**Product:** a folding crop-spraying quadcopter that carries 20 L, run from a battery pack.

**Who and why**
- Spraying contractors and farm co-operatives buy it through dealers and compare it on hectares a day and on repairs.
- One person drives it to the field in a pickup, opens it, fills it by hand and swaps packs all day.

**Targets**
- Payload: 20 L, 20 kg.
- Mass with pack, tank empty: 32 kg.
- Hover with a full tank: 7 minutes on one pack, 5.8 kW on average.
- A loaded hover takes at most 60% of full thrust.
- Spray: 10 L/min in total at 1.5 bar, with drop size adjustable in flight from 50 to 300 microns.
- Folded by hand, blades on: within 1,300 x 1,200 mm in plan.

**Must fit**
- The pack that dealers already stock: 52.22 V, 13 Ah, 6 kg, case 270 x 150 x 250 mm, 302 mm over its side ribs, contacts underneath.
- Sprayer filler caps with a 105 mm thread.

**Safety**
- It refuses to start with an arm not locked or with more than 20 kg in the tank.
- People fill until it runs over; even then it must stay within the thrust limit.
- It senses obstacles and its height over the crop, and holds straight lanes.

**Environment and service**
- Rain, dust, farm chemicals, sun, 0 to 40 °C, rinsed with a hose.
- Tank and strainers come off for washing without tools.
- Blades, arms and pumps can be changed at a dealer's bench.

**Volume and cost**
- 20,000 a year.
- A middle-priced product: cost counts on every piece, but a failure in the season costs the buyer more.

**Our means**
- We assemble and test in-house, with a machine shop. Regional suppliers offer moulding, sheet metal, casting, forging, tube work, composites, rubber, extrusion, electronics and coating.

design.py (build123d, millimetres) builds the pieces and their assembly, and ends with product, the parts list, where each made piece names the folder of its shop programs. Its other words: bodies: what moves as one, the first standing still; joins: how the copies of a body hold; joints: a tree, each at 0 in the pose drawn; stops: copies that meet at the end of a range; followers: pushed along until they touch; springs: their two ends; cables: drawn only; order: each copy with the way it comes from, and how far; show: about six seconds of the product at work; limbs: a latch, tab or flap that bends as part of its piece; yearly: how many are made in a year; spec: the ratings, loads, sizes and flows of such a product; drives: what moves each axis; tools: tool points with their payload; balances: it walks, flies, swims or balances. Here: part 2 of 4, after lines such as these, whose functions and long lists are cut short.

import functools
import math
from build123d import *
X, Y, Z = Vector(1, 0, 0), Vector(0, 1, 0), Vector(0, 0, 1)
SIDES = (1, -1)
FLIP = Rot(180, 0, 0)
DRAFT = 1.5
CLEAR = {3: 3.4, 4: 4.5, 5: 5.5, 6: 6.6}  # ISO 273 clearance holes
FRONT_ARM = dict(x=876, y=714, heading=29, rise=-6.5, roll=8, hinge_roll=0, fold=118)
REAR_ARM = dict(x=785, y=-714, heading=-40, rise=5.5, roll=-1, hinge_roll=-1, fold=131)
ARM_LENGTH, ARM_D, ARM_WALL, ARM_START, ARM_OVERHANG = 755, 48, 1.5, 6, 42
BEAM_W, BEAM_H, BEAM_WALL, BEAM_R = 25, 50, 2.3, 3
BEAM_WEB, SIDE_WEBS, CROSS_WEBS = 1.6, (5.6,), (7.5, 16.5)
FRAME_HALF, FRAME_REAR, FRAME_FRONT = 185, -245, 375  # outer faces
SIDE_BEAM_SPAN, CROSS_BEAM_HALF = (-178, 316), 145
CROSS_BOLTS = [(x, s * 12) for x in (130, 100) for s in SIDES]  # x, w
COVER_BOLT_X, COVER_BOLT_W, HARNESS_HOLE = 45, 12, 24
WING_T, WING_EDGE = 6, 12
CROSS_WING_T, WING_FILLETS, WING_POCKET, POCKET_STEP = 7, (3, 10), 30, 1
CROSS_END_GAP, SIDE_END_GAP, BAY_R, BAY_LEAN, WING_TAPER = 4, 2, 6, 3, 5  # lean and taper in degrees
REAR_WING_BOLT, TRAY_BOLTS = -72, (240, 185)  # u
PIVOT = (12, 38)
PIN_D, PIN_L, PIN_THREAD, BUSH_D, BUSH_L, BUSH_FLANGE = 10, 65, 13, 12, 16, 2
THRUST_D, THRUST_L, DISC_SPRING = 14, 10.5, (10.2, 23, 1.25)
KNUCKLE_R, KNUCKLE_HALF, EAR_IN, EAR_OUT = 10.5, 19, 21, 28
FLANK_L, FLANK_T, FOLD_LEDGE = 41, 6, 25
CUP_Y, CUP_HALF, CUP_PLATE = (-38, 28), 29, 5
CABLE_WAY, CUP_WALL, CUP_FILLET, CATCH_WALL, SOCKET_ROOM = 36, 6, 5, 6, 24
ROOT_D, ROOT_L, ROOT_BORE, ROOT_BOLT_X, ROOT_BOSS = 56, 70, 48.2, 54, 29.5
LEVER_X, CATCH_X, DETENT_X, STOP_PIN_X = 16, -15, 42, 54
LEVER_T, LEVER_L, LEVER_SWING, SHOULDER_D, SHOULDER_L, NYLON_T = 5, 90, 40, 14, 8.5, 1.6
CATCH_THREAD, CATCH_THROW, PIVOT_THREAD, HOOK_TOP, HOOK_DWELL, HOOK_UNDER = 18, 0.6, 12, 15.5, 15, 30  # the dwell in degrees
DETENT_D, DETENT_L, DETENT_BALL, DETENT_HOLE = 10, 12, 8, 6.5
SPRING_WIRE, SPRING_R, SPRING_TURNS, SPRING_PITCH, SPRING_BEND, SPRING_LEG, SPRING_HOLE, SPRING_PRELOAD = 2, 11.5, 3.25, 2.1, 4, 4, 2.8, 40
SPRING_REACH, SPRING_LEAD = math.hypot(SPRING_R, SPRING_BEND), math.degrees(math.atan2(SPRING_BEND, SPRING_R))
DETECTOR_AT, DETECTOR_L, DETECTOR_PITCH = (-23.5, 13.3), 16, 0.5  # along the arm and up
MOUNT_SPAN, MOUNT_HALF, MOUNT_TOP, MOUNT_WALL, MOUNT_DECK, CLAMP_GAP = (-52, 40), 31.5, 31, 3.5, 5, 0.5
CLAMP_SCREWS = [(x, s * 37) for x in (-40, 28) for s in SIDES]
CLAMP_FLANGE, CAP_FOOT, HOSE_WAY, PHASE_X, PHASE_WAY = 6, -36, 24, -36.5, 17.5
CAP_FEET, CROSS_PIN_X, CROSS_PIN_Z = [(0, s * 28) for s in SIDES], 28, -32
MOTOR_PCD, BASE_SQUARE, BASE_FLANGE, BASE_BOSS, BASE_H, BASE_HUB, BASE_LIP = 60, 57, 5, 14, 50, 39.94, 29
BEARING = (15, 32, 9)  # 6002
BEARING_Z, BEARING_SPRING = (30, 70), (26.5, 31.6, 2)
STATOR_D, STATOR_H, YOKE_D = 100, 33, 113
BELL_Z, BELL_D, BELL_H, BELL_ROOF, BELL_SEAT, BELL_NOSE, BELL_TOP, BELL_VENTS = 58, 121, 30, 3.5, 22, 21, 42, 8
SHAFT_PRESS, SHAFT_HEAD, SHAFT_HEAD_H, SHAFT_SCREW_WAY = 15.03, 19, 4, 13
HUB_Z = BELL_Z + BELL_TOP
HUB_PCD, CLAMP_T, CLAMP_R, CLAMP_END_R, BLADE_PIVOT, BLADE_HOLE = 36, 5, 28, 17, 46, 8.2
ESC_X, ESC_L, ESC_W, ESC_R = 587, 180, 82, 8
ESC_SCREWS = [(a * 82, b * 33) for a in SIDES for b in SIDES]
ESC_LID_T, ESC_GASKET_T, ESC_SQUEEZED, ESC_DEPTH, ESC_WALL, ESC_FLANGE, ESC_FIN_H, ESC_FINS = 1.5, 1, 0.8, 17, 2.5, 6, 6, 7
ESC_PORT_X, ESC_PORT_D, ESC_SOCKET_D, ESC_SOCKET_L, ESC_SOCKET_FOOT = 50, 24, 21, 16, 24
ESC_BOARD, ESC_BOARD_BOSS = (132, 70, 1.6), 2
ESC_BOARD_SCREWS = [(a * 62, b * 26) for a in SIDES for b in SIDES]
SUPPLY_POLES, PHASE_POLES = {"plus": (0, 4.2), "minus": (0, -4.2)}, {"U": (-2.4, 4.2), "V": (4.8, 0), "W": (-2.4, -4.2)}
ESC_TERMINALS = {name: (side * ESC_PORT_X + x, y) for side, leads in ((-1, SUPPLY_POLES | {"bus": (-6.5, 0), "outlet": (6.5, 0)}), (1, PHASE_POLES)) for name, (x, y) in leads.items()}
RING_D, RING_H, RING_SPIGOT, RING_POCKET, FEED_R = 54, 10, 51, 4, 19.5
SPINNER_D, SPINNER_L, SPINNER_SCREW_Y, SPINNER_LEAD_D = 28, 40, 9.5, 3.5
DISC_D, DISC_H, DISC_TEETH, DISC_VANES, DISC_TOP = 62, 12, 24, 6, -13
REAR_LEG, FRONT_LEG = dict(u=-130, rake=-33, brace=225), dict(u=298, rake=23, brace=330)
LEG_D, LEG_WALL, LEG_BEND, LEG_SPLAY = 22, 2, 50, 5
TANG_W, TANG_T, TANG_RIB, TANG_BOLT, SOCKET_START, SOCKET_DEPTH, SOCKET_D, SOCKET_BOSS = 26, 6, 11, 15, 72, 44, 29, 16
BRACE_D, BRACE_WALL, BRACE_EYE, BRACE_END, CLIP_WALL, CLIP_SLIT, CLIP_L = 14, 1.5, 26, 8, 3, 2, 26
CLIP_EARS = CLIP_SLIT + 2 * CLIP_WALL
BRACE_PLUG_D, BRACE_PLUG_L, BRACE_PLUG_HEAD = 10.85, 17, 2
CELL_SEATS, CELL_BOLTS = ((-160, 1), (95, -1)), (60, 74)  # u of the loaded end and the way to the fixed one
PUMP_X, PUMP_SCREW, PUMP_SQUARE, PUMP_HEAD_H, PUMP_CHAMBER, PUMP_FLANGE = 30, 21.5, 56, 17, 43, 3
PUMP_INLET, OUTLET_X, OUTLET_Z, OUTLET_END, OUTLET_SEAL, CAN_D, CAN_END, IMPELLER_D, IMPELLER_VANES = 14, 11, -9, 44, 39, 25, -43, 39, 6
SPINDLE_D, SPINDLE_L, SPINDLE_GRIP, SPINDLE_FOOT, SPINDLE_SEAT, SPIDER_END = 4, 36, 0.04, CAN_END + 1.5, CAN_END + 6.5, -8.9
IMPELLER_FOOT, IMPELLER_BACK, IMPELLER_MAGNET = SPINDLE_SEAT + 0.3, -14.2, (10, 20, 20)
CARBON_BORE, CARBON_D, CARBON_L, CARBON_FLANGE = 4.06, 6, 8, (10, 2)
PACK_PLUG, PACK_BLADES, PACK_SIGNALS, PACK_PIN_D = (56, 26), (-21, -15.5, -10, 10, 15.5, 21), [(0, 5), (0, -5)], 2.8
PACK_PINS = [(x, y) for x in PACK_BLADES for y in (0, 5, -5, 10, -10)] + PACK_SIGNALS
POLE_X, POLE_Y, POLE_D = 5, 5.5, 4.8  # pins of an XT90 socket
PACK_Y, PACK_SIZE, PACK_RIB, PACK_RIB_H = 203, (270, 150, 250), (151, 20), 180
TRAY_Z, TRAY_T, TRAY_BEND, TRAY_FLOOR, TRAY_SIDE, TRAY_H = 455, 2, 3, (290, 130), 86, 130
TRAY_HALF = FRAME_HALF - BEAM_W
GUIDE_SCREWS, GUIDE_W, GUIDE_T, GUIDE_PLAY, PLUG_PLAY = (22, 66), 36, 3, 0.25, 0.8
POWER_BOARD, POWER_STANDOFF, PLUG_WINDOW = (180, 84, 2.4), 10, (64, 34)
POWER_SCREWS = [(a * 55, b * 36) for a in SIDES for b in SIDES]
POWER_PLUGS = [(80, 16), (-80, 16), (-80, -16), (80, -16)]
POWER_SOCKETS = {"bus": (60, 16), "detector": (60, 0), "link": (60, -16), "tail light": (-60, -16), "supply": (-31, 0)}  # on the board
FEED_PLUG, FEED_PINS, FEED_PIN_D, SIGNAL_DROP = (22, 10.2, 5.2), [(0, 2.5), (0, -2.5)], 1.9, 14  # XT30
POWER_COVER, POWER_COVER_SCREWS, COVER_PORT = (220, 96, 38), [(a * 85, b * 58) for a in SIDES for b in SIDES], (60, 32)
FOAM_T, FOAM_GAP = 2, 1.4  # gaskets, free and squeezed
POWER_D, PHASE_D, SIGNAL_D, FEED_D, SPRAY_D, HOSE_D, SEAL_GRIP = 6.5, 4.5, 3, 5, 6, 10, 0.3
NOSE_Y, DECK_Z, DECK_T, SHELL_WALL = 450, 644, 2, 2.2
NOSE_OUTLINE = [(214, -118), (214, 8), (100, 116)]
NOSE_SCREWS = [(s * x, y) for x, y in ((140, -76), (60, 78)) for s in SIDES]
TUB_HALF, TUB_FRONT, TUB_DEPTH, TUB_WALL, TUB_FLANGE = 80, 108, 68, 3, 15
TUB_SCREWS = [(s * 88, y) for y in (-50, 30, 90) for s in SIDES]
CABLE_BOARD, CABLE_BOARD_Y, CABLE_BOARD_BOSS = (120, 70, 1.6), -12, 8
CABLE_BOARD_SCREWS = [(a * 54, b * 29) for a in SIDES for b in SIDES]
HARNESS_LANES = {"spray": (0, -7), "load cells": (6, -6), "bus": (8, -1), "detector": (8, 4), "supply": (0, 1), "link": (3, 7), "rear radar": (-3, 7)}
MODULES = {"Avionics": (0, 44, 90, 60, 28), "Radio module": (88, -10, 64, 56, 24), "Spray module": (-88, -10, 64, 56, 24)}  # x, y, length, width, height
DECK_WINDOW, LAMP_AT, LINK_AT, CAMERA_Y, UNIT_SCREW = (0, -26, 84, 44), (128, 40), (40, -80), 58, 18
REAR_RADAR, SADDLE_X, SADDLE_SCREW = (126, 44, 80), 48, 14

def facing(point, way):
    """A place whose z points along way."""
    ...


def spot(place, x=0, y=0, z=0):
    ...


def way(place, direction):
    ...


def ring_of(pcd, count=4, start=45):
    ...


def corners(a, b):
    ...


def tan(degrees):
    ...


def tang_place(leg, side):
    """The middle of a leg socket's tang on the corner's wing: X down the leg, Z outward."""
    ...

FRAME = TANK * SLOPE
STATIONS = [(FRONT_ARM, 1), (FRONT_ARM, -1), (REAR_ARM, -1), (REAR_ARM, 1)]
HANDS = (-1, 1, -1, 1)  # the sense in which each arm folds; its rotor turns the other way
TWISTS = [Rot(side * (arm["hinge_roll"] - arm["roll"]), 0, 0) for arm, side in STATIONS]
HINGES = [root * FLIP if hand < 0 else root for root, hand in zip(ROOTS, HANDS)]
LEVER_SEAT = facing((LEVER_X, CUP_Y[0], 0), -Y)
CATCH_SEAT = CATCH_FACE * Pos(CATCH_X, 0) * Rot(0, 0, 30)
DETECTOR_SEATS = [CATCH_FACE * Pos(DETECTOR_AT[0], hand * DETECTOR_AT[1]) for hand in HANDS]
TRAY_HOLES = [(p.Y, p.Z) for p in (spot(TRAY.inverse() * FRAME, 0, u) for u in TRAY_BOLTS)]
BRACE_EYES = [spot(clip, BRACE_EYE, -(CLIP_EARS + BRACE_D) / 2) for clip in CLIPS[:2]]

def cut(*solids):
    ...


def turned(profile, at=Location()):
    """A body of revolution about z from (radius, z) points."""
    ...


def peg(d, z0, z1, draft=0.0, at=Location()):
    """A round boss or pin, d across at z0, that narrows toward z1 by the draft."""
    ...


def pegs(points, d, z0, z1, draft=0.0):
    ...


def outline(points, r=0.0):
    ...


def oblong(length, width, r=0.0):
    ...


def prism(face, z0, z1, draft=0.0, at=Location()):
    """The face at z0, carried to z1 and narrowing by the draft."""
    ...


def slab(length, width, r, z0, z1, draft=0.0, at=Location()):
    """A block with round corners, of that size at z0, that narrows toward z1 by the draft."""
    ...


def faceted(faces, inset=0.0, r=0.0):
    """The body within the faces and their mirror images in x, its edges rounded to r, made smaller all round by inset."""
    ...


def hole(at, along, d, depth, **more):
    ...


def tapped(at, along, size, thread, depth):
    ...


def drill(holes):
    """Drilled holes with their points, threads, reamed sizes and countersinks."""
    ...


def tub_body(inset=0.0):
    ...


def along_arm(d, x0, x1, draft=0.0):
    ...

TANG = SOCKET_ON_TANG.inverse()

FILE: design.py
SOCKET_HOLES = [hole((SOCKET_DEPTH, 0, 0), -X, LEG_D + 0.1, SOCKET_DEPTH, countersink=LEG_D + 1.5), hole((SOCKET_DEPTH / 2, 0, SOCKET_BOSS), -Z, CLEAR[5], 2 * SOCKET_BOSS + 3),
                *(hole(spot(TANG, s * TANG_BOLT, 0, TANG_T), way(TANG, -Z), CLEAR[6], TANG_T + 3) for s in SIDES)]


def make_leg_socket(cast=False):
    r, length = SOCKET_D / 2, SOCKET_START + TANG_BOLT + 16
    rib_line = ((-TANG_BOLT - 5, 1.5), (TANG_BOLT - 5, TANG_RIB), (SOCKET_START + 2, TANG_RIB))
    with BuildPart() as socket:
        add(turned([(0, -10.5), (r, -2), (r, SOCKET_DEPTH), (0, SOCKET_DEPTH)], Rot(0, 90, 0)))
        add(slab(length, TANG_W, 6, TANG_T, 0, 7, TANG * Pos(SOCKET_START + 6 - length / 2, 0)))
        for s in SIDES:
            ribs = [(TANG * Pos(x, s * 7.5, TANG_T - 1) * Rot(90, 90, 0) * outline([(-2, 0), (2, 0), (1.5, h), (-1.5, h)])).outer_wire() for x, h in rib_line]
            add(Solid.make_loft(ribs, ruled=True))
            add(peg(12, s * (r - 3), s * SOCKET_BOSS, 5, Pos(SOCKET_DEPTH / 2, 0)))
        cut(turned([(0, -6), (LEG_D / 2 - 1.3, 0), (LEG_D / 2 - 0.25, SOCKET_DEPTH), (0, SOCKET_DEPTH)], Rot(0, 90, 0)))
        drill([] if cast else SOCKET_HOLES)
    return socket.part


def brace_holes(eye):
    return [hole((s * eye.X, 0, BRACE_D / 2), -Z, CLEAR[5], BRACE_D + 3) for s in SIDES]


def brace_half(eye):
    return eye.X + BRACE_END


def brace(eye):
    with BuildPart() as tube:
        with BuildSketch(Plane.YZ):
            Circle(BRACE_D / 2)
            Circle(BRACE_D / 2 - BRACE_WALL, mode=Mode.SUBTRACT)
        extrude(amount=brace_half(eye), both=True)
        drill(brace_holes(eye))
    return tube.part


def make_rear_brace():
    return brace(BRACE_EYES[0])


def make_front_brace():
    return brace(BRACE_EYES[1])


BRACE_PLUG_HOLES = [hole((BRACE_PLUG_D / 2, 0, -BRACE_END), -X, CLEAR[5], BRACE_PLUG_D + 2)]


def make_brace_plug():
    """Closes the brace's end and bears the pull of its bolt."""
    r = BRACE_PLUG_D / 2
    with BuildPart() as plug:
        add(turned([(0, -BRACE_PLUG_L), (r - 0.6, -BRACE_PLUG_L), (r, 0.6 - BRACE_PLUG_L), (r, 0), (BRACE_D / 2, 0), (BRACE_D / 2, BRACE_PLUG_HEAD), (0, BRACE_PLUG_HEAD)]))
        drill(BRACE_PLUG_HOLES)
    return plug.part


def clip_section():
    with BuildSketch() as section:
        Circle(LEG_D / 2 + CLIP_WALL)
        Rectangle(BRACE_EYE + 9, CLIP_EARS, align=(Align.MIN, Align.CENTER))
        Circle(LEG_D / 2, mode=Mode.SUBTRACT)
        fillet([v for v in section.vertices() if v.X > LEG_D / 2 + 1], 1)
    return section.sketch.face()


CLIP_HOLES = [hole((BRACE_EYE, CLIP_EARS / 2, 0), -Y, CLEAR[5], CLIP_EARS + 1)]


def make_brace_clip():
    """A slit collar; the bolt that holds the brace to its ears draws it shut on the leg."""
    with BuildPart() as clip:
        extrude(clip_section(), CLIP_L / 2, both=True)
        Box(50, CLIP_SLIT, CLIP_L, align=(Align.MIN, Align.CENTER, Align.CENTER), mode=Mode.SUBTRACT)
        drill(CLIP_HOLES)
    return clip.part


def saddle_section():
    with BuildSketch() as section:
        Circle(BRACE_D / 2 + 2.5)
        with Locations((0, -1)):
            Rectangle(2 * SADDLE_SCREW + 10, 3)
        Circle(BRACE_D / 2, mode=Mode.SUBTRACT)
        with Locations((0, 0.5)):
            Rectangle(50, 20, align=(Align.CENTER, Align.MIN), mode=Mode.SUBTRACT)
    return section.sketch.face()


SADDLE_L = 20
SADDLE_HOLES = [hole((s * SADDLE_SCREW, -2.5, 0), Y, CLEAR[4], 6) for s in SIDES]


def make_radar_saddle():
    with BuildPart() as saddle:
        extrude(saddle_section(), SADDLE_L / 2, both=True)
        drill(SADDLE_HOLES)
    return saddle.part


# ---------------------------------------------------------------- frame

def tang_bolts(leg):
    return [(p.Y, p.Z) for p in (spot(FRAME.inverse() * tang_place(leg, 1), s * TANG_BOLT) for s in SIDES)]


def wing_bolts(arm):
    return tang_bolts(FRONT_LEG) + [(TRAY_BOLTS[0], 0)] if arm is FRONT_ARM else tang_bolts(REAR_LEG) + [(REAR_WING_BOLT, 0)]


def side_beam_holes():
    across = [hole((BEAM_W / 2, u, w), -X, CLEAR[6], BEAM_W + 3) for u, w in wing_bolts(FRONT_ARM) + wing_bolts(REAR_ARM) + [(TRAY_BOLTS[1], 0)]]
    cells = [u + toward * step for u, toward in CELL_SEATS for step in CELL_BOLTS]
    ways_in = [hole((0, u, -BEAM_H / 2), Z, 10, 34) for u in cells]
    return across + ways_in + [hole((0, u, BEAM_H / 2), -Z, CLEAR[5], BEAM_WALL + 3) for u in cells]


def cross_beam_holes():
    places = [(s * x, w, CLEAR[6]) for x, w in CROSS_BOLTS for s in SIDES] + [(x, w, CLEAR[5]) for x, w in corners(COVER_BOLT_X, COVER_BOLT_W)] + [(0, 0, HARNESS_HOLE)]
    return [hole((x, BEAM_W / 2, w), -Y, d, BEAM_W + d / 2) for x, w, d in places]


def beam_section(webs):
    """The webs run beside the rows of bolts and bear their pull."""
    with BuildSketch() as section:
        RectangleRounded(BEAM_H, BEAM_W, BEAM_R)
        Rectangle(BEAM_H - 2 * BEAM_WALL, BEAM_W - 2 * BEAM_WALL, mode=Mode.SUBTRACT)
        with Locations([(s * w, 0) for w in webs for s in SIDES]):
            Rectangle(BEAM_WEB, BEAM_W)
        fillet([v for v in section.vertices() if abs(abs(v.Y) - BEAM_W / 2 + BEAM_WALL) < 0.01], 0.8)
    return section.sketch.face()


def beam(start, length, webs, holes):
    with BuildPart() as tube:
        extrude(start * beam_section(webs), length, dir=start.z_dir)
        drill(holes)
    return tube.part


def make_side_beam():
    return beam(Plane((0, SIDE_BEAM_SPAN[0], 0), x_dir=Z, z_dir=Y), SIDE_BEAM_SPAN[1] - SIDE_BEAM_SPAN[0], SIDE_WEBS, side_beam_holes())


def make_cross_beam():
    return beam(Plane((-CROSS_BEAM_HALF, 0, 0), x_dir=Z, z_dir=X), 2 * CROSS_BEAM_HALF, CROSS_WEBS, cross_beam_holes())


def corner_frame(k):
    """The frame as arm k's hinge sees it, the arm's side, the way to its end of the frame, and that end's u."""
    arm, side = STATIONS[k]
    return HINGES[k].inverse() * FRAME, side, *((1, FRAME_FRONT) if arm is FRONT_ARM else (-1, FRAME_REAR))


def corner_wedge(k, more=0.0):
    """All that lies within the outer faces of the two beams."""
    frame, side, end, u = corner_frame(k)
    return slab(500, 500, 0, -250, 250, at=frame * Pos(side * (FRAME_HALF + more - 250), u + end * (more - 250)))


def corner_bay(k, more=0.0):
    """All within the beams' outer faces but the corner between their ends, where the cup runs on as a closed box from wing to wing"""
    frame, _, end, u_end = corner_frame(k)
    x, u = CROSS_BEAM_HALF + CROSS_END_GAP, SIDE_BEAM_SPAN[end > 0] + end * SIDE_END_GAP
    mouth = Vector(abs(u_end - u), end * (FRAME_HALF - x)).normalized() - Z * tan(BAY_LEAN)
    return frame * faceted([((FRAME_HALF, 0, 0), X), ((0, u_end, 0), Y * end), ((x, u_end, -BEAM_H / 2), mouth)], -more, BAY_R)


def corner_tip(k):
    """All that lies past the end of the wing on the cross beam."""
    frame, side, _, _ = corner_frame(k)
    return slab(500, 1500, 0, -250, 250, at=frame * Pos(side * (CROSS_BOLTS[-1][0] - WING_EDGE - 250), 0))


def corner_holes(k):
    frame, side, end, u_end = corner_frame(k)
    holes = [hole(spot(frame, side * FRAME_HALF, u, w), way(frame, X * side), CLEAR[6], WING_T + 3) for u, w in wing_bolts(STATIONS[k][0])]
    holes += [hole(spot(frame, side * x, u_end, w), way(frame, Y * end), CLEAR[6], CROSS_WING_T + 3) for x, w in CROSS_BOLTS]
    return holes + [hole((*PIVOT, HANDS[k] * EAR_OUT), -Z * HANDS[k], PIN_D - 0.2, 2 * EAR_OUT + 5, ream=PIN_D, countersink=PIN_D + 1), hole((2 * PIVOT[0] + 1, 0, 0), -X, CABLE_WAY, 2 * PIVOT[0] + CUP_PLATE + 1.5),
                    hole((*PIVOT, HANDS[k] * EAR_OUT), -Z * HANDS[k], THRUST_D - 0.2, EAR_OUT - EAR_IN + 5, ream=THRUST_D, countersink=THRUST_D + 0.8),
                    hole(CATCH_SEAT.position, way(CATCH_SEAT, -Z), 10.1, CATCH_WALL + 4),
                    hole(DETECTOR_SEATS[k].position, way(CATCH_SEAT, -Z), 5 - DETECTOR_PITCH, CATCH_WALL + 5, tap=5, tap_depth=CATCH_WALL + 2, pitch=DETECTOR_PITCH)]


def wing_outlines(k, less=0.0):
    """Both wings as seen along the arm, at the joint face and past their tips."""
    frame, side, end, u_end = corner_frame(k)
    tips = [(FRAME_HALF, wing_bolts(STATIONS[k][0])[-1][0] - end * WING_EDGE), (FRAME_HALF, u_end), (CROSS_BOLTS[-1][0] - WING_EDGE - 4, u_end)]
    rim = [spot(frame, side * x, u, s * BEAM_H / 2) for s in SIDES for x, u in tips[::s]]
    return [Pos(0, 0, x) * outline([(p.Y, p.Z) for p in rim]).outer_wire().offset_2d(more - less, Kind.INTERSECTION) for x, more in ((-2, -0.5), (-190, 3))]


def wing_wedge(k):
    """All within the wings' outer faces; past the cross beam's end its wing thins to clear the lock's hook"""
    frame, _, end, u_end = corner_frame(k)
    knee = (CROSS_BEAM_HALF + CROSS_END_GAP, u_end + end * CROSS_WING_T, 0)
    return frame * faceted([((FRAME_HALF + WING_T, 0, 0), X), (knee, Y * end), (knee, (tan(WING_TAPER), end, 0))])


def corner_pockets(k, more=0.0):
    """They core out the wings' roots from within the cup's mouth"""
    strip = Solid.make_loft(wing_outlines(k, WING_T - more)) & slab(150, WING_POCKET + 2 * more, 0, 0, -120, -DRAFT)
    return (Plane.YZ.location * strip) & corner_wedge(k, more - POCKET_STEP)


def corner_bracket(k, cast=False):
    """A cup that carries the hinge's ears and the lock's catch, with a wing on each beam; it leaves the die along the arm."""
    across = Plane.YZ.location
    with BuildPart() as corner:
        add(slab(CUP_Y[1] - CUP_Y[0], 2 * CUP_HALF, CUP_FILLET, 0, -90, -DRAFT, across * Pos(sum(CUP_Y) / 2, 0)))
        add(slab(CUP_Y[1], 2 * CUP_HALF, 0, 0, -90, -DRAFT, across * Pos(CUP_Y[1] / 2, 0)))
        add((across * Solid.make_loft([Face(w).fillet_2d(6, w.vertices()).outer_wire() for w in wing_outlines(k)])) & wing_wedge(k))
        roots = corner.edges(Select.NEW).filter_by(lambda e: abs((e % 0.5).X) > 0.99 and abs(e.center().Z) < CUP_HALF - CUP_WALL)
        for root, radius in zip(roots.sort_by(Axis.Y), WING_FILLETS):
            fillet(root, radius)
        edge, lip = PIVOT[1] + PIVOT[0], PIVOT[1] + FOLD_LEDGE
        ledge = prism(outline([(0, 20), (0, lip + 2), (-4.2, lip + 2), (-5.6, 20)]), -40, 40)
        gussets = [Solid.make_loft([(Pos(-deep / 2 - 1, y, z) * Rot(90, 0, 0) * oblong(deep, t)).outer_wire() for y, deep, t in ((CUP_Y[1] - 2, 28, 5.5), (lip - 0.5, 4, 4))]) for z in (-21, 0, 21)]
        add([ledge & slab(60, 2 * CUP_HALF - 0.7, 0, 0, -8, -DRAFT, across * Pos(lip - 30, 0)), *gussets])
        ear = Face(Wire([Edge.make_line((0, edge), (PIVOT[0], edge)), arc := Edge.make_circle(PIVOT[0], Plane((*PIVOT, 0)), -75, 90),
                         Edge.make_line(arc @ 0, (0, 23)), Edge.make_line((0, 23), (0, edge))]))
        for s in SIDES:
            stock = slab(60, EAR_OUT - EAR_IN + 1.2, 0, 0, 2 * PIVOT[0] + 1, 1, across * Pos(PIVOT[1], s * (EAR_IN + EAR_OUT) / 2))
            add(prism(ear, -40, 40) & stock)
            if not cast:
                cut(*(slab(30, 40, 0, s * z, s * (z + past), at=Pos(15.5, PIVOT[1])) for z, past in ((EAR_IN, -2), (EAR_OUT, 2))))
        if short := REAR_ARM["fold"] - STATIONS[k][0]["fold"]:  # the front arms' fold stop
            ramp = [(PIVOT[0] + y * tan(short) - PIVOT[0] / math.cos(math.radians(short)), PIVOT[1] + y) for y in (8, FOLD_LEDGE)]
            add(prism(outline(ramp + [(0, y) for _, y in ramp[::-1]]), -7, 7) & slab(12, 8, 0, 0, 8, 2, across * Pos(lip - 6.5, 0)))
        cut(slab(CUP_Y[1] - CUP_Y[0] - CUP_WALL - CATCH_WALL + 0.26, 2 * (CUP_HALF - CUP_WALL), CUP_FILLET, -CUP_PLATE, -120, -DRAFT, across * Pos((sum(CUP_Y) + CATCH_WALL - CUP_WALL) / 2, 0)))
        r = SOCKET_ROOM / 2  # room for a socket on the catch's nut, past the grommet's soft lip
        cut(turned([(0, 0.5), (r - 1, 0.5), (r, 1.5), (r, 16), (r - 3, 20), (0, 20)], CATCH_SEAT * Pos(0, 0, -CATCH_WALL) * FLIP))
        cut(corner_pockets(k), corner_bay(k), corner_tip(k))
        drill([] if cast else corner_holes(k))
    return corner.part


def make_front_right_corner(cast=False):
    return corner_bracket(0, cast)


def make_front_left_corner(cast=False):
    return corner_bracket(1, cast)


def make_rear_left_corner(cast=False):
    return corner_bracket(2, cast)


def make_rear_right_corner(cast=False):
    return corner_bracket(3, cast)


# ---------------------------------------------------------------- arm

ROOT_HOLES = [hole((*PIVOT, KNUCKLE_HALF), -Z, BUSH_D - 0.2, 2 * KNUCKLE_HALF + 6, ream=BUSH_D, countersink=BUSH_D + 1), hole((ROOT_BOLT_X, 0, ROOT_BOSS), -Z, CLEAR[5], 2 * ROOT_BOSS + 3),
              tapped(LEVER_SEAT.position, Y, 10, 18, 23), hole((DETENT_X, CUP_Y[0], 0), Y, DETENT_D - 0.2, 20, ream=DETENT_D), hole((STOP_PIN_X, CUP_Y[0], 0), Y, 5, 17),
              hole((LEVER_X - SPRING_REACH, -ROOT_D / 2, 0), Y, SPRING_HOLE, 7)]


def make_arm_root(cast=False):
    """The tube's socket with the hinge's knuckle, whose flank is the fold stop, and the lock lever's bosses.
    Web and flank wall together carry the arm's bending moment to the knuckle."""
    (px, py), stop = PIVOT, Vector(1, 0).rotate(Axis.Z, 180 - REAR_ARM["fold"])
    heel = Vector(px, py) + stop * px
    toe = heel + stop.rotate(Axis.Z, -90) * FLANK_L
    wall = [heel - stop * 0.3, toe - stop * 0.3, toe - stop * FLANK_T, heel - stop * FLANK_T]
    with BuildPart() as root:
        add(turned([(0, 0), (ROOT_D / 2, 0), (ROOT_D / 2, ROOT_L - 8), (ROOT_D / 2 - 1.5, ROOT_L), (0, ROOT_L)], Rot(0, 90, 0)))
        for s in SIDES:
            add(peg(2 * KNUCKLE_R, 0, s * KNUCKLE_HALF, DRAFT, Pos(px, py)))
            add(peg(12, s * (ROOT_D / 2 - 2), s * ROOT_BOSS, 5, Pos(ROOT_BOLT_X, 0)))
            add(slab(7, 18, 0, 0, s * (KNUCKLE_HALF - 0.5), DRAFT, Pos(px, py - 14)))
            add(prism(outline([(px, 24), (px, py), (heel.X, heel.Y), (toe.X, toe.Y)]), 0, s * 2.8))
            add(prism(outline([(p.X, p.Y) for p in wall]), 0, s * (KNUCKLE_HALF - 0.5), DRAFT))
        add([peg(18, 0, -13, -3, LEVER_SEAT), slab(24, 15, 7, 0, -13, -3, Pos((DETENT_X + STOP_PIN_X) / 2 - 1.5, CUP_Y[0]) * Rot(90, 0, 0))])
        cut(*(peg(d, 0, -11.5, 2, facing((x, CUP_Y[0], 0), -Y)) for x, d in ((LEVER_X, 7.8), (DETENT_X, 9.3), (STOP_PIN_X, 4.3))))
        cut(*(peg(BUSH_D - 1, s * KNUCKLE_HALF, s, DRAFT, Pos(px, py)) for s in SIDES))
        cut(along_arm(ROOT_BORE - 0.5, ROOT_L, ARM_START + 0.4, 0.6) if cast else along_arm(ROOT_BORE, ROOT_L, ARM_START), along_arm(CABLE_WAY + 2, 0, ARM_START + 1, 8))
        if not cast:
            cut(along_arm(ROOT_BORE + 1.2, ROOT_L, ROOT_L - 2, 45))
            drill(ROOT_HOLES)
    return root.part


def lever_face():
    """The hook rises behind the catch: its straight flank draws the joint shut, its concentric one holds it without turning the lever back,
    and in the last 3 degrees its tip covers the detector. The catch is turned to take up the play; handle and tooth meet the stop pin."""
    reach, pin = LEVER_X - CATCH_X, STOP_PIN_X - LEVER_X
    (flank_x, flank_y), = ring_of(2 * reach + SHOULDER_D, 1, 180 - HOOK_DWELL)
    with BuildSketch() as lever:
        Polygon((-reach - 11, HOOK_TOP), (-reach - 19.5, 2), (-reach - 18, -13), (-reach - 9, -HOOK_UNDER), (-reach + 12, -HOOK_UNDER), (8, -20), (24, -36), (33, -27.5),
                (pin + 1, 2.5), (LEVER_L, 2.5), (LEVER_L, HOOK_TOP - 3), (0, HOOK_TOP), align=None)
        fillet(lever.vertices(), 4)
        with BuildLine(mode=Mode.PRIVATE):
            mouth, swing = CenterArc((0, 0), reach - 0.2, 180, -55), CenterArc((0, 0), pin, -0.3, 0.6 - LEVER_SWING)
        SlotArc(mouth, SHOULDER_D + 0.4, mode=Mode.SUBTRACT)
        with Locations((flank_x, flank_y - 1)):
            Rectangle(6, HOOK_TOP, align=(Align.MIN, Align.MIN), mode=Mode.SUBTRACT)
        fillet([v for v in lever.vertices() if abs(v.Y - HOOK_TOP) < 0.01 and flank_x - 0.01 < v.X < -10], 2)
        SlotArc(swing, 5.4, mode=Mode.SUBTRACT)
        with PolarLocations(pin, 1, 0.3 - LEVER_SWING), Locations((0, -2.7)):
            Rectangle(10, 20, align=Align.MIN, mode=Mode.SUBTRACT)
        Circle(SHOULDER_D / 2 + 0.06, mode=Mode.SUBTRACT)
    return lever.sketch.face()


LEVER_HOLES = [hole((*ring_of(2 * r, 1, angle)[0], LEVER_T / 2), -Z, d, LEVER_T + 3) for r, angle, d in (
    (DETENT_X - LEVER_X, 0, DETENT_HOLE), (DETENT_X - LEVER_X, -LEVER_SWING, DETENT_HOLE), (SPRING_REACH, 180 + 360 * SPRING_TURNS + 2 * SPRING_LEAD, SPRING_HOLE))]


def make_lock_lever():
    """The detent's ball drops into one hole when the lock is shut and into the other when it is open."""
    with BuildPart() as lever:
        extrude(lever_face(), LEVER_T / 2, both=True)
        drill(LEVER_HOLES)
    return lever.part


SPRING_RISE = SPRING_TURNS * SPRING_PITCH


def spring_ends(hand):
    """For the root's end and the lever's: where it leaves the coil, its way there, the end of its bend and its tip."""
    ends = []
    for place, s in ((Location(), -1), (Pos(0, 0, SPRING_RISE) * Rot(0, 0, hand * 360 * SPRING_TURNS), 1)):
        knee = spot(place, SPRING_R, s * hand * SPRING_BEND, s * SPRING_BEND)
        ends.append((spot(place, SPRING_R), way(place, Y * s * hand), knee, knee + Z * s * SPRING_LEG))
    return ends


def lock_spring(hand):
    """Drives the lever home with 0.45 N m; opening winds it tighter, to 0.9 N m."""
    with BuildPart() as spring:
        with BuildLine() as path:
            Helix(SPRING_PITCH, SPRING_RISE, SPRING_R, lefthand=hand < 0)
            for start, heading, knee, tip in spring_ends(hand):
                TangentArc(start, knee, tangent=heading)
                Line(knee, tip)
        with BuildSketch(Plane(path.wire() @ 0, z_dir=path.wire() % 0)):
            Circle(SPRING_WIRE / 2)
        sweep(path=path.wire())
    return spring.part


def make_right_lock_spring():
    return lock_spring(1)


def make_left_lock_spring():
    return lock_spring(-1)

def tube_holes(k):
    r, hand = ARM_D / 2, HANDS[k]
    holes = [hole(spot(TWISTS[k], ROOT_BOLT_X, 0, r), way(TWISTS[k], -Z), CLEAR[5], ARM_D + 3), hole((ARM_LENGTH + PHASE_X, 0, r), -Z, PHASE_WAY, 10), hole((ARM_LENGTH, 0, -r), Z, HOSE_WAY, 14)]
    holes += [hole((ARM_LENGTH + CROSS_PIN_X, 0, -r), Z, 5.2, 5), hole((ARM_LENGTH, 0, r), -Z, SHAFT_SCREW_WAY, 8)]
    return holes + [hole((ESC_X + s * ESC_PORT_X, hand * r, 0), -Y * hand, ESC_PORT_D, 13) for s in SIDES]


def arm_tube(k):
    with BuildPart() as tube:
        with BuildSketch(Plane.YZ.offset(ARM_START)):
            Circle(ARM_D / 2)
            Circle(ARM_D / 2 - ARM_WALL, mode=Mode.SUBTRACT)
        extrude(amount=ARM_LENGTH + ARM_OVERHANG - ARM_START)
        drill(tube_holes(k))
    return tube.part


def make_front_right_tube():
    return arm_tube(0)


def make_front_left_tube():
    return arm_tube(1)


def make_rear_left_tube():
    return arm_tube(2)


def make_rear_right_tube():
    return arm_tube(3)


MOUNT_HOLES = [hole((PHASE_X, 0, MOUNT_TOP), -Z, PHASE_WAY, MOUNT_DECK + 6), *(hole((x, y, MOUNT_TOP), -Z, CLEAR[6], MOUNT_DECK + 3) for x, y in ring_of(MOTOR_PCD)),
               *(tapped((x, y, CLAMP_GAP), Z, 5, 13, 16) for x, y in CLAMP_SCREWS)]
MOUNT_L, MOUNT_MIDDLE = MOUNT_SPAN[1] - MOUNT_SPAN[0], Pos(sum(MOUNT_SPAN) / 2, 0)
MOUNT_W = 2 * CLAMP_SCREWS[0][1] + 14


def make_motor_mount(cast=False):
    """The upper half of the split clamp on the tube's end, with the motor's deck."""
    with BuildPart() as mount:
        add(slab(MOUNT_L, 2 * MOUNT_HALF, 5, CLAMP_GAP, MOUNT_TOP, DRAFT, MOUNT_MIDDLE))
        add(slab(MOUNT_L - 10, MOUNT_W, 6, CLAMP_GAP, 4, DRAFT, MOUNT_MIDDLE))
        add([slab(12.4, 16, 5, 3, 11, 2, Pos(x, y - math.copysign(2, y))) for x, y in CLAMP_SCREWS])
        cut(slab(MOUNT_L - 12, 2 * (MOUNT_HALF - MOUNT_WALL), 2, CLAMP_GAP, MOUNT_TOP - MOUNT_DECK, DRAFT, MOUNT_MIDDLE), along_arm(ARM_D, -60, 60))
        cut(*pegs(CLAMP_SCREWS, 3.6, 11, 2, 2), peg(BEARING[1] + 0.4, MOUNT_TOP, BEARING_Z[0] - BEARING_SPRING[2], DRAFT),
            peg(BEARING_SPRING[0] - 1.5, MOUNT_TOP, MOUNT_TOP - MOUNT_DECK, DRAFT))
        drill([] if cast else MOUNT_HOLES)
    return mount.part


CAP_HOLES = [hole((0, 0, -ARM_D / 2 - MOUNT_WALL), Z, HOSE_WAY, 16), *(hole((x, y, -CLAMP_GAP), -Z, CLEAR[5], CLAMP_FLANGE + 3) for x, y in CLAMP_SCREWS),
             *(tapped((x, y, CAP_FOOT), Z, 5, 12, 14.5) for x, y in CAP_FEET), tapped((CROSS_PIN_X, 0, CROSS_PIN_Z), Z, 5, 11, 14)]


def make_mount_cap(cast=False):
    """The clamp's lower half, with two feet for pod and stalk and a screw that pins the tube."""
    with BuildPart() as cap:
        add(along_arm(ARM_D + 2 * MOUNT_WALL, -60, 60) & slab(MOUNT_L, 80, 0, -CLAMP_GAP, -30, DRAFT, MOUNT_MIDDLE))
        add([slab(16, MOUNT_W, 6, -CLAMP_GAP, -CLAMP_GAP - CLAMP_FLANGE, 2, Pos(x, 0)) for x, _ in CLAMP_SCREWS[::2]])
        add([*pegs(CAP_FEET, 10.4, CAP_FOOT, -CLAMP_GAP, -1), *pegs([(CROSS_PIN_X, 0)], 12, -ARM_D / 2, CROSS_PIN_Z, 2)])
        cut(along_arm(ARM_D, -60, 60), *pegs(CAP_FEET, 3.8, CAP_FOOT, -21, DRAFT), *pegs([(CROSS_PIN_X, 0)], 3.6, CROSS_PIN_Z, -26, 2))
        cut(*pegs([(x, 1.03 * y) for x, y in CAP_FEET], 5, -CLAMP_GAP, -17.5, DRAFT))
        drill([] if cast else CAP_HOLES)
    return cap.part


# ---------------------------------------------------------------- motor and rotor

BASE_HOLES = [tapped((x, y, 0), Z, 6, BASE_BOSS + 2, BASE_BOSS + 6) for x, y in ring_of(MOTOR_PCD)]
BASE_SEAT = BEARING_Z[1] + BEARING[2] - MOUNT_TOP
SLIDING_SEAT, PRESS_SEAT, SEAT_STEP = 32.01, 31.98, BASE_SEAT - BEARING[2] - 1  # H7 and N7
STOCK = 0.4


def make_motor_base(cast=False):
    """Both bearings go into one bore from below, the upper one pressed; the stator is bonded on the hub and stands on the four bosses."""
    seat, hub = BEARING[1] / 2, BASE_HUB / 2
    with BuildPart() as base:
        add(slab(BASE_SQUARE, BASE_SQUARE, 7, -STOCK, BASE_FLANGE, 2))
        add(pegs(ring_of(MOTOR_PCD), 12.4, BASE_FLANGE, BASE_BOSS, 2))
        add(peg(BASE_HUB + 1.5, BASE_FLANGE, BASE_H, 0.6))
        cut(*pegs(ring_of(MOTOR_PCD), 4.4, BASE_BOSS, 2, 2), peg(2 * seat - 0.5, -STOCK, BASE_SEAT - STOCK, 0.6), peg(BASE_LIP, BASE_H, BASE_SEAT - 1))
        if not cast:
            cut(turned([(0, -1), (50, -1), (50, 0), (seat + 0.5, 0), (SLIDING_SEAT / 2, 0.5), (SLIDING_SEAT / 2, SEAT_STEP - 1), (PRESS_SEAT / 2, SEAT_STEP),
                        (PRESS_SEAT / 2, BASE_SEAT), (0, BASE_SEAT)]))
            cut(turned([(hub - 0.6, BASE_H), (hub, BASE_H - 1), (hub, BASE_BOSS + 0.2), (hub + 2, BASE_BOSS + 0.2), (hub + 2, BASE_H)]))
            drill(BASE_HOLES)
    return base.part


SPACER_D, SPACER_WALL, SPACER_L = 19, 1.5, BEARING_Z[1] - BEARING_Z[0] - BEARING[2]


def make_bearing_spacer():
    """The shaft screw clamps both inner rings and this against the bell. The lower outer ring slides, and its spring preloads both bearings."""
    with BuildPart() as spacer:
        with BuildSketch():
            Circle(SPACER_D / 2)
            Circle(SPACER_D / 2 - SPACER_WALL, mode=Mode.SUBTRACT)
        extrude(amount=SPACER_L)
    return spacer.part


BELL_HOLES = [tapped((x, y, BELL_TOP), -Z, 6, 18, 22) for x, y in ring_of(HUB_PCD)]


def make_motor_bell(cast=False):
    """Holds the magnet ring in its skirt, the shaft in its hub and the blade clamps on four bosses."""
    r, seat, under, bore = BELL_D / 2, YOKE_D / 2, BELL_H - BELL_ROOF, BEARING[0] / 2
    with BuildPart() as bell:
        add(turned([(0, BELL_TOP), (12.5, BELL_TOP), (13, BELL_H), (r - 3, BELL_H), (r - 0.5, BELL_H - 2.5), (r, 0), (seat - 0.3, 0), (seat - 0.7, BELL_SEAT - STOCK),
                    (seat - 2, BELL_SEAT - STOCK), (seat - 2.3, under), (11.5, under), (10, under - 1.5), (9.8, BELL_NOSE - STOCK), (0, BELL_NOSE - STOCK)]))
        add(pegs(ring_of(HUB_PCD), 13, BELL_H, BELL_TOP, 2))
        cut(peg(2 * bore - 0.8, BELL_TOP, BELL_NOSE + 2, DRAFT), *pegs(ring_of(HUB_PCD), 4.4, BELL_TOP, under + 2, 2))
        with PolarLocations(0, BELL_VENTS, 22.5):
            cut(prism(outline([(30, -6), (51, -13), (51, 13), (30, 6)], 4), BELL_H, under, 3))
        if not cast:
            cut(turned([(0, 0), (seat + 0.5, 0), (seat, 0.5), (seat, BELL_SEAT), (20, BELL_SEAT), (20, BELL_NOSE), (bore, BELL_NOSE), (bore, BELL_TOP), (0, BELL_TOP)]))
            drill(BELL_HOLES)
    return bell.part


SHAFT_Z = BEARING_Z[0] + 1
SHAFT_L, SHAFT_JOURNAL, SHAFT_THREAD, SHAFT_HOLE, SHAFT_CENTRE = HUB_Z - SHAFT_Z, BELL_Z + BELL_NOSE - SHAFT_Z, 16, 20, 7


def shaft_profile():
    r, press, head = BEARING[0] / 2, SHAFT_PRESS / 2, SHAFT_HEAD / 2
    return [(r - 0.6, 0), (r, 0.6), (r, SHAFT_JOURNAL), (press, SHAFT_JOURNAL + 1), (press, SHAFT_L), (head, SHAFT_L), (head, SHAFT_L + SHAFT_HEAD_H)]


def make_motor_shaft():
    with BuildPart() as shaft:
        add(turned([(0, 0), *shaft_profile(), (0, SHAFT_L + SHAFT_HEAD_H)]))
        drill([tapped((0, 0, 0), Z, 6, SHAFT_THREAD, SHAFT_HOLE) | {"countersink": SHAFT_CENTRE}])
    return shaft.part


def clamp_face():
    lean = math.degrees(math.acos((CLAMP_R - CLAMP_END_R) / BLADE_PIVOT))
    (a, b), (c, d) = ring_of(2 * CLAMP_R, 1, lean)[0], ring_of(2 * CLAMP_END_R, 1, lean)[0]
    with BuildSketch() as clamp:
        Circle(CLAMP_R)
        with PolarLocations(0, 2):
            Polygon((a, -b), (BLADE_PIVOT + c, -d), (BLADE_PIVOT + c, d), (a, b), align=None)
        with PolarLocations(BLADE_PIVOT, 2):
            Circle(CLAMP_END_R)
            Circle(BLADE_HOLE / 2, mode=Mode.SUBTRACT)
        with Locations(ring_of(HUB_PCD)):
            Circle(CLEAR[6] / 2, mode=Mode.SUBTRACT)
        Circle(SHAFT_HEAD / 2 + 0.1, mode=Mode.SUBTRACT)
    return clamp.sketch.face()


def make_blade_clamp():
    with BuildPart() as clamp:
        extrude(clamp_face(), CLAMP_T)
    return clamp.part


# ---------------------------------------------------------------- speed controller

ESC_HOLES = [*(tapped((x, y, 0), Z, 4, ESC_FLANGE + 2, ESC_FLANGE + 5) for x, y in ESC_SCREWS), *(tapped((x, y, ESC_DEPTH - ESC_BOARD_BOSS), Z, 3, 6, 8.5) for x, y in ESC_BOARD_SCREWS)]


def esc_plan(inset):
    a, b = ESC_L / 2 - inset, ESC_W / 2 - inset
    quarter = [(a, b - 21 + 0.6 * inset), (a - 24 + 0.6 * inset, b)]
    return outline([(i * x, j * y) for i, j in ((1, 1), (-1, 1), (-1, -1), (1, -1)) for x, y in quarter[::i * j]], 8 - inset)


def make_esc_case(cast=False):
    top = ESC_DEPTH + ESC_WALL
    with BuildPart() as case:
        add(prism(esc_plan(0.6), 0, top, 2))
        fillet(case.edges().group_by(Axis.Z)[-1], 2)
        add(slab(ESC_L, ESC_W, ESC_R, 0, ESC_FLANGE, 2))
        with GridLocations(0, 2 * ESC_BOARD_SCREWS[0][1] / (ESC_FINS - 1), 1, ESC_FINS):
            add(slab(132, 2.4, 1, top, top + ESC_FIN_H, 3))
        add(pegs(ESC_BOARD_SCREWS, 6.6, top, top + ESC_FIN_H, 3))
        cut(prism(esc_plan(0.6 + ESC_WALL), 0, ESC_DEPTH, 2))
        add(pegs(ESC_BOARD_SCREWS, 6.6, ESC_DEPTH, ESC_DEPTH - ESC_BOARD_BOSS, 3))
        drill([] if cast else ESC_HOLES)
    return case.part


def esc_flat(gasket):
    with BuildSketch() as flat:
        RectangleRounded(ESC_L, ESC_W, ESC_R)
        with Locations(ESC_SCREWS):
            Circle(CLEAR[4] / 2, mode=Mode.SUBTRACT)
        if gasket:
            add(esc_plan(5), mode=Mode.SUBTRACT)
        else:
            with GridLocations(2 * ESC_PORT_X, 0, 2, 1):
                Circle(ESC_PORT_D / 2, mode=Mode.SUBTRACT)
    return flat.sketch.face()


def make_esc_lid():
    with BuildPart() as lid:
        extrude(esc_flat(False), ESC_LID_T)
    return lid.part


def make_esc_gasket():
    with BuildPart() as gasket:
        extrude(esc_flat(True), ESC_GASKET_T)
    return gasket.part


BOARD_R = 3


def bare_board(size, *holes):
    with BuildPart() as board:
        with BuildSketch():
            RectangleRounded(*size[:2], BOARD_R)
            for places, d in holes:
                with Locations(places):
                    Circle(d / 2, mode=Mode.SUBTRACT)
        extrude(amount=size[2])
    return board.part


def make_esc_board():
    return bare_board(ESC_BOARD, (ESC_BOARD_SCREWS, 3.2), ([ESC_TERMINALS[name] for name in SUPPLY_POLES | PHASE_POLES], 4.4))


def make_power_board():
    poles = [(x - math.copysign(POLE_X, x), y + s * POLE_Y) for x, y in POWER_PLUGS for s in SIDES]
    feed = [(POWER_SOCKETS["supply"][0] + x, y) for x, y in FEED_PINS]
    return bare_board(POWER_BOARD, (POWER_SCREWS, 4.3), (poles, POLE_D), (PACK_PINS, PACK_PIN_D), (feed, FEED_PIN_D))


def make_cable_board():
    return bare_board(CABLE_BOARD, (CABLE_BOARD_SCREWS, 3.2))


# ---------------------------------------------------------------- atomizer and pump

RING_BORE = 12
RING_HOLES = [hole((FEED_R, 0, -RING_H), Z, 4, 12), tapped((FEED_R, 0, RING_H), -Z, 6, 8, 12), *(tapped((0, s * RING_SPIGOT / 2, RING_H / 2), -Y * s, 3, 7, 9.5) for s in SIDES),
              *(hole((0, s * SPINNER_SCREW_Y, -RING_H), Z, CLEAR[3], RING_H - RING_POCKET + 2) for s in SIDES)]


def ring_profile():
    return [(RING_SPIGOT / 2 - 0.6, RING_H), (RING_SPIGOT / 2, RING_H - 0.6), (RING_SPIGOT / 2, 0), (RING_D / 2, 0), (RING_D / 2, -RING_H)]


def make_atomizer_ring():
    """Carries the disc's motor and leads the liquid onto the upper disc; the liquid takes the motor's heat from it."""
    with BuildPart() as ring:
        add(turned([(RING_BORE / 2, -RING_POCKET), (SPINNER_D / 2 + 0.2, -RING_POCKET), (SPINNER_D / 2 + 0.2, RING_H), *ring_profile(), (RING_BORE / 2, -RING_H)]))
        drill(RING_HOLES)
    return ring.part


def flatted(d, z0, z1):
    """A shaft or bore with one flat, 0.5 deep."""
    return peg(d, z0, z1).split(Plane.YZ.offset(d / 2 - 0.5), Keep.BOTTOM)


def spray_disc(windows):
    """Vanes spin the liquid up and teeth on the rim break it into drops; the upper disc lets half of it through."""
    with BuildPart() as disc:
        add([peg(DISC_D, 0, 1.8), peg(9.6, 1.8, DISC_H, 1)])
        with PolarLocations(15, DISC_VANES):
            add(slab(22, 1.2, 0, 1.8, 4.6))
        with PolarLocations(DISC_D / 2 - 2, DISC_TEETH):
            add(slab(2.4, 2, 0, 1.8, DISC_H - 2, 1))
        cut(flatted(5.06, 0, 5), peg(6, DISC_H, 5, 1), *pegs(ring_of(2 * FEED_R, DISC_VANES, 30)[:windows], 8, 0, 1.8))
    return disc.part


def make_upper_disc():
    return spray_disc(DISC_VANES)


def make_lower_disc():
    return spray_disc(0)


OUTLET = facing((OUTLET_X, 0, OUTLET_Z), Y)
PUMP_SCREWS = corners(PUMP_SCREW, PUMP_SCREW)


def make_pump_head():
    """Liquid enters at the eye from the sump and leaves by the spigot, which plugs into the flow meter.
    A spider in the eye steadies the spindle and takes the impeller's thrust."""
    r, h = PUMP_CHAMBER / 2, PUMP_HEAD_H
    with BuildPart() as head:
        add(turned([(0, 0), (r + 2.8, 0), (r + 4, -h), (0, -h)]))
        add(pegs(PUMP_SCREWS, 8, -h, 0, 1))
        with PolarLocations(r + 4, 4, 45):
            add(slab(6, 2.4, 0, -h, 0, 1))
        add(peg(10, 12, OUTLET_END, 1, OUTLET))
        cut(turned([(0, 0), (PUMP_INLET / 2, 0), (PUMP_INLET / 2, -3), (r - 0.3, -3), (r, 1.6 - h), (r + 2.4, 1.6 - h), (r + 2.4, -h), (0, -h)]))
        cut(turned([(9, 0), (11, 0), (11, -1.15), (9, -1.15)]), peg(6.6, OUTLET_END, 10, 0.6, OUTLET), *pegs(PUMP_SCREWS, 3.8, -h, 0, -0.6))
        add(turned([(0, 0), (4, 0), (4, -3), (3.9, SPIDER_END), (0, SPIDER_END)]))
        with PolarLocations(5.5, 3):
            add(slab(4.4, 1.6, 0, 0, -3))
        cut(peg(SPINDLE_D + 0.25, SPIDER_END, SPINDLE_FOOT + SPINDLE_L + 0.4, 0.6))
    return head.part


def make_pump_cup():
    """Closes the head; the magnets drive through its wall."""
    r, top, under = CAN_D / 2, -PUMP_HEAD_H, -PUMP_HEAD_H - PUMP_FLANGE
    with BuildPart() as cup:
        add(slab(PUMP_SQUARE, PUMP_SQUARE, 6.5, top, under))
        add(turned([(PUMP_CHAMBER / 2 - 2, top), (PUMP_CHAMBER / 2 - 0.3, top), (PUMP_CHAMBER / 2 - 0.3, top + 2.2), (PUMP_CHAMBER / 2 - 2, top + 2.2)]))
        add(peg(CAN_D, under, CAN_END, 0.6))
        cut(peg(2 * r - 3, top, CAN_END + 1.5, 0.6))
        add(peg(8, CAN_END + 1, SPINDLE_SEAT, 1))
        cut(peg(SPINDLE_D - SPINDLE_GRIP, SPINDLE_SEAT, SPINDLE_FOOT), *pegs(PUMP_SCREWS, 3.9, top, under))
    return cup.part


IMPELLER_BORE = [hole((0, 0, IMPELLER_FOOT), Z, CARBON_D, 28)]


def make_impeller_magnet():
    """A ferrite ring in a closed PP jacket, with a flat in its bore."""
    bore, d, length = IMPELLER_MAGNET
    with BuildPart() as magnet:
        add(peg(d, IMPELLER_BACK - length, IMPELLER_BACK))
        cut(flatted(bore, IMPELLER_BACK - length, IMPELLER_BACK))
    return magnet.part


def make_impeller(moulded=False):
    """Moulded through its magnet, with a flange at each end of it. Vanes on its back cut its thrust to 25 N, which a carbon bush's flange takes."""
    back, foot = IMPELLER_BACK, IMPELLER_FOOT
    with BuildPart() as impeller:
        add(turned([(0, foot), (7, foot), (7.4, back), (IMPELLER_D / 2, back), (IMPELLER_D / 2, back + 2), (0, back + 2)]))
        with PolarLocations(0, IMPELLER_VANES):
            add([slab(13.5, 1.6, 0.5, back + 2, -3.9, 1, Pos(12, 0) * Rot(0, 0, -30)), slab(7.6, 1.6, 0.5, back, back - 2.2, 1, Pos(15, 0))])
        cut(peg(CARBON_D - 0.2, foot, back + 2, 0.6), make_impeller_magnet())
        drill([] if moulded else IMPELLER_BORE)
    return impeller.part


# ---------------------------------------------------------------- pack bay and deck

TRAY_FLOOR_HOLES = [(x, y, CLEAR[4]) for x, y in POWER_SCREWS] + [(x, y, 5.4) for x, y in POWER_COVER_SCREWS]
TRAY_SIDE_HOLES = [(y, z, CLEAR[6]) for y, z in TRAY_HOLES] + [(0, TRAY_T + z, CLEAR[4]) for z in GUIDE_SCREWS]


def tray_plan(reach):
    """The tray's floor with its two sides laid out to reach."""
    a, b = (size / 2 for size in TRAY_FLOOR)
    quarter = [(reach, TRAY_SIDE / 2), (a, TRAY_SIDE / 2), (a - 20, b)]
    with BuildSketch() as plan:
        add(outline([(i * x, j * y) for i, j in ((1, 1), (-1, 1), (-1, -1), (1, -1)) for x, y in quarter[::i * j]], 6))
        RectangleRounded(*PLUG_WINDOW, 3, mode=Mode.SUBTRACT)
        for x, y, d in TRAY_FLOOR_HOLES:
            with Locations((x, y)):
                Circle(d / 2, mode=Mode.SUBTRACT)
    return plan.sketch.face()


def make_pack_tray():
    outer = TRAY_BEND + TRAY_T
    with BuildPart() as tray:
        with BuildSketch(Plane.XZ):
            RectangleRounded(2 * TRAY_HALF, 2 * TRAY_H, outer, align=(Align.CENTER, Align.MIN))
            with Locations((0, TRAY_T)):
                RectangleRounded(2 * (TRAY_HALF - TRAY_T), 2 * TRAY_H, TRAY_BEND, align=(Align.CENTER, Align.MIN), mode=Mode.SUBTRACT)
        extrude(amount=TRAY_SIDE / 2, both=True)
        with BuildSketch(Plane.YZ):
            RectangleRounded(TRAY_SIDE, 2 * TRAY_H, 6)
        extrude(amount=TRAY_HALF, both=True, mode=Mode.INTERSECT)
        flat = slab(2 * (TRAY_HALF - outer), 200, 0, 0, TRAY_T)
        cut(flat)
        add(prism(tray_plan(2 * TRAY_HALF), 0, TRAY_T) & flat)
        cut(*(peg(d, -TRAY_HALF, TRAY_HALF, at=facing((0, y, z), X)) for y, z, d in TRAY_SIDE_HOLES))
    return tray.part


LATCH_ROOT, LATCH_TOP, LATCH_W, LATCH_BARB, LATCH_BEND, LATCH_AT = 129, 220, 32, 14, 4.5, PACK_RIB_H + 0.4


def guide(latch):
    """Two rails and two ramped ribs lead the pack's rib onto the connector and take its side loads. Y is up, Z toward the pack."""
    floor = TRAY_HALF - TRAY_T - PACK_RIB[0] - GUIDE_PLAY
    with BuildPart() as part:
        add(slab(GUIDE_W, LATCH_ROOT - 6, 4, 0, GUIDE_T, at=Pos(0, LATCH_ROOT / 2 + 3)))
        for s in SIDES:
            rail = [(s * 10.3, 10), (s * 13, 10), (s * 13, 106), (s * 16.5, 120), (s * 13.8, 120), (s * 10.3, 106)]
            add(prism(outline(rail), GUIDE_T, 18, 1))
            ramp = prism(outline([(9, GUIDE_T), (9, floor), (106, floor), (126, GUIDE_T)]), -10, 10, at=Plane.YZ.location)
            add(slab(2.4, 118, 0, GUIDE_T, floor + 1, 1, Pos(s * 6, 69)) & ramp)
        if latch:
            add(slab(LATCH_W, LATCH_TOP - LATCH_ROOT + 5, 4, 0, GUIDE_T, at=Pos(0, (LATCH_TOP + LATCH_ROOT - 5) / 2)))
            cut(slab(LATCH_BARB + 2, 14, 0.8, 0, GUIDE_T, at=Pos(0, LATCH_AT - 7)))
        cut(*pegs([(0, y) for y in GUIDE_SCREWS], CLEAR[4], 0, GUIDE_T))
    return part.part


def make_pack_guide():
    """The pack's one barb stands through a window in the sprung tongue, so a pull doesn't bend it open. One thumb frees it while the other hand lifts."""
    return guide(True)


def make_plain_guide():
    return guide(False)


def power_cover_body(inset=0.0):
    length, width, depth = POWER_COVER
    return slab(length - 2 * inset, width - 2 * inset, 8 - inset, 0, inset - depth, 2)


def power_cover_ports(more=0.0):
    """Notches in both ends for the leads' seals."""
    return slab(POWER_COVER[0] + 20, COVER_PORT[0] + 2 * more, 0, 0, -COVER_PORT[1] - more, 3)


def make_power_cover():
    """Four pads meet the tray when the gasket is squeezed."""
    length, width, _ = POWER_COVER
    with BuildPart() as cover:
        add(power_cover_body())
        fillet(cover.edges().group_by(Axis.Z)[0], 3)
        add([slab(length + 6, width + 6, 11, 0, -3), *(slab(16, 128, 6, 0, -3, at=Pos(x, 0)) for x, _ in POWER_COVER_SCREWS[::2]), *pegs(POWER_COVER_SCREWS, 9, 0, FOAM_GAP)])
        cut(power_cover_body(2), power_cover_ports(), *pegs(POWER_COVER_SCREWS, CLEAR[4], FOAM_GAP, -3))
    return cover.part


def foam_gasket(face, out, inside):
    """A self-adhesive strip along the face's edge."""
    edge = face.outer_wire()
    with BuildPart() as gasket:
        extrude(Face(edge.offset_2d(out) if out else edge, [edge.offset_2d(-inside)]), FOAM_T, dir=Z)
    return gasket.part


def make_power_gasket():
    return foam_gasket(oblong(*POWER_COVER[:2], 8), 3, 4)


def make_tub_gasket():
    return foam_gasket(Pos(0, 0, FOAM_GAP) * tub_body().faces().sort_by(Axis.Z)[-1], 2, 5)


def make_nose_gasket():
    return foam_gasket(deck_face(), 0, 6)


LEAD_LEVEL = FOAM_GAP - POWER_STANDOFF - POWER_BOARD[2]
LEAD_WAYS = [*((y + s * POLE_Y, LEAD_LEVEL - POLE_Y, POWER_D) for _, y in POWER_PLUGS[1:3] for s in SIDES), (0, LEAD_LEVEL - POLE_Y, FEED_D),
             *((POWER_SOCKETS[name][1], LEAD_LEVEL - SIGNAL_DROP, SIGNAL_D) for name in ("bus", "detector", "link"))]
LEAD_SEAL_T, LEAD_SEAL_X = 6.4, -1.6


def lead_ways():
    return [peg(d - SEAL_GRIP, -10, 10, at=facing((0, y, z), X)) for y, z, d in LEAD_WAYS]


def make_lead_seal():
    """Threaded on the leads before their plugs; it slides into a notch of the cover, and its lips grip the wall."""
    with BuildPart() as seal:
        add(slab(LEAD_SEAL_T, 100, 0, 0, -50, 0.6, Pos(LEAD_SEAL_X, 0)) & power_cover_ports(1.5))
        cut(Pos(-POWER_COVER[0] / 2, 0) * (power_cover_body(SEAL_GRIP) - power_cover_body(2 - SEAL_GRIP) - power_cover_ports(SEAL_GRIP)), *lead_ways())
    return seal.part


def make_connector_seal():
    """Fills the tray's window round the pack's connector; its lip sheds what is spilt."""
    length, width = (size + 2 * SEAL_GRIP for size in PLUG_WINDOW)
    with BuildPart() as seal:
        add([slab(length, width, 3, 0, -TRAY_T - 1), slab(length + 6, width + 6, 6, 0, 2.5, 30)])
        cut(Pos(0, 0, -5) * pack_plug(-SEAL_GRIP, 10))
    return seal.part


def make_harness_seal():
    """Closes the tub's back wall round the ten leads. They are laid into it through slits, which are not drawn"""
    with BuildPart() as seal:
        add([peg(HARNESS_HOLE + 3 * SEAL_GRIP, 0, TUB_WALL), peg(HARNESS_HOLE + 5, TUB_WALL, TUB_WALL + 1.5)])
        for name, (x, w) in HARNESS_LANES.items():
            cut(*pegs({(x, -w), (-x, -w)}, {"spray": SPRAY_D, "supply": FEED_D}.get(name, SIGNAL_D) - SEAL_GRIP, 0, TUB_WALL + 1.5))
    return seal.part


DECK_UNITS = [spec[:2] for spec in MODULES.values()] + [(s * LINK_AT[0], LINK_AT[1]) for s in SIDES]
LAMPS = [(s * LAMP_AT[0], LAMP_AT[1]) for s in SIDES]


def unit_screws(units):
    return [(x + s * UNIT_SCREW, y) for x, y in units for s in SIDES]


def deck_face():
    with BuildSketch() as deck:
        add(outline(NOSE_OUTLINE + [(-x, y) for x, y in NOSE_OUTLINE[::-1]], 8))
        with Locations(DECK_WINDOW[:2]):
            RectangleRounded(*DECK_WINDOW[2:], 8, mode=Mode.SUBTRACT)
        with Locations(NOSE_SCREWS + TUB_SCREWS):
            Circle(2.7, mode=Mode.SUBTRACT)  # for M4 clinch nuts
        with Locations(unit_screws(DECK_UNITS + LAMPS)):
            Circle(CLEAR[3] / 2, mode=Mode.SUBTRACT)
        with Locations(LAMPS):
            Circle(5, mode=Mode.SUBTRACT)
    return deck.sketch.face()


def make_deck():
    with BuildPart() as deck:
        extrude(deck_face(), DECK_T)
    return deck.part


# ---------------------------------------------------------------- standard parts

def hexagon(flats, z0, z1):
    return prism(outline(ring_of(flats / math.cos(math.pi / 6), 6, 0)), z0, z1)


def sleeve(bore, d, z0, z1):
    return turned([(bore / 2, z0), (d / 2, z0), (d / 2, z1), (bore / 2, z1)])


def shank(d, length):
    return [(d / 2, 0), (d / 2, 0.12 * d - length), (0.38 * d, -length), (0, -length)]


@functools.cache
def cap_screw(d, length):
    """ISO 4762."""
    head, key = {3: (5.5, 2.5), 4: (7, 3), 5: (8.5, 4), 6: (10, 5), 8: (13, 6)}[d]
    with BuildPart() as screw:
        add(turned([(0, d), (0.45 * head, d), (head / 2, 0.9 * d), (head / 2, 0), *shank(d, length)]))
        cut(hexagon(key, d, 0.45 * d))
    return screw.part
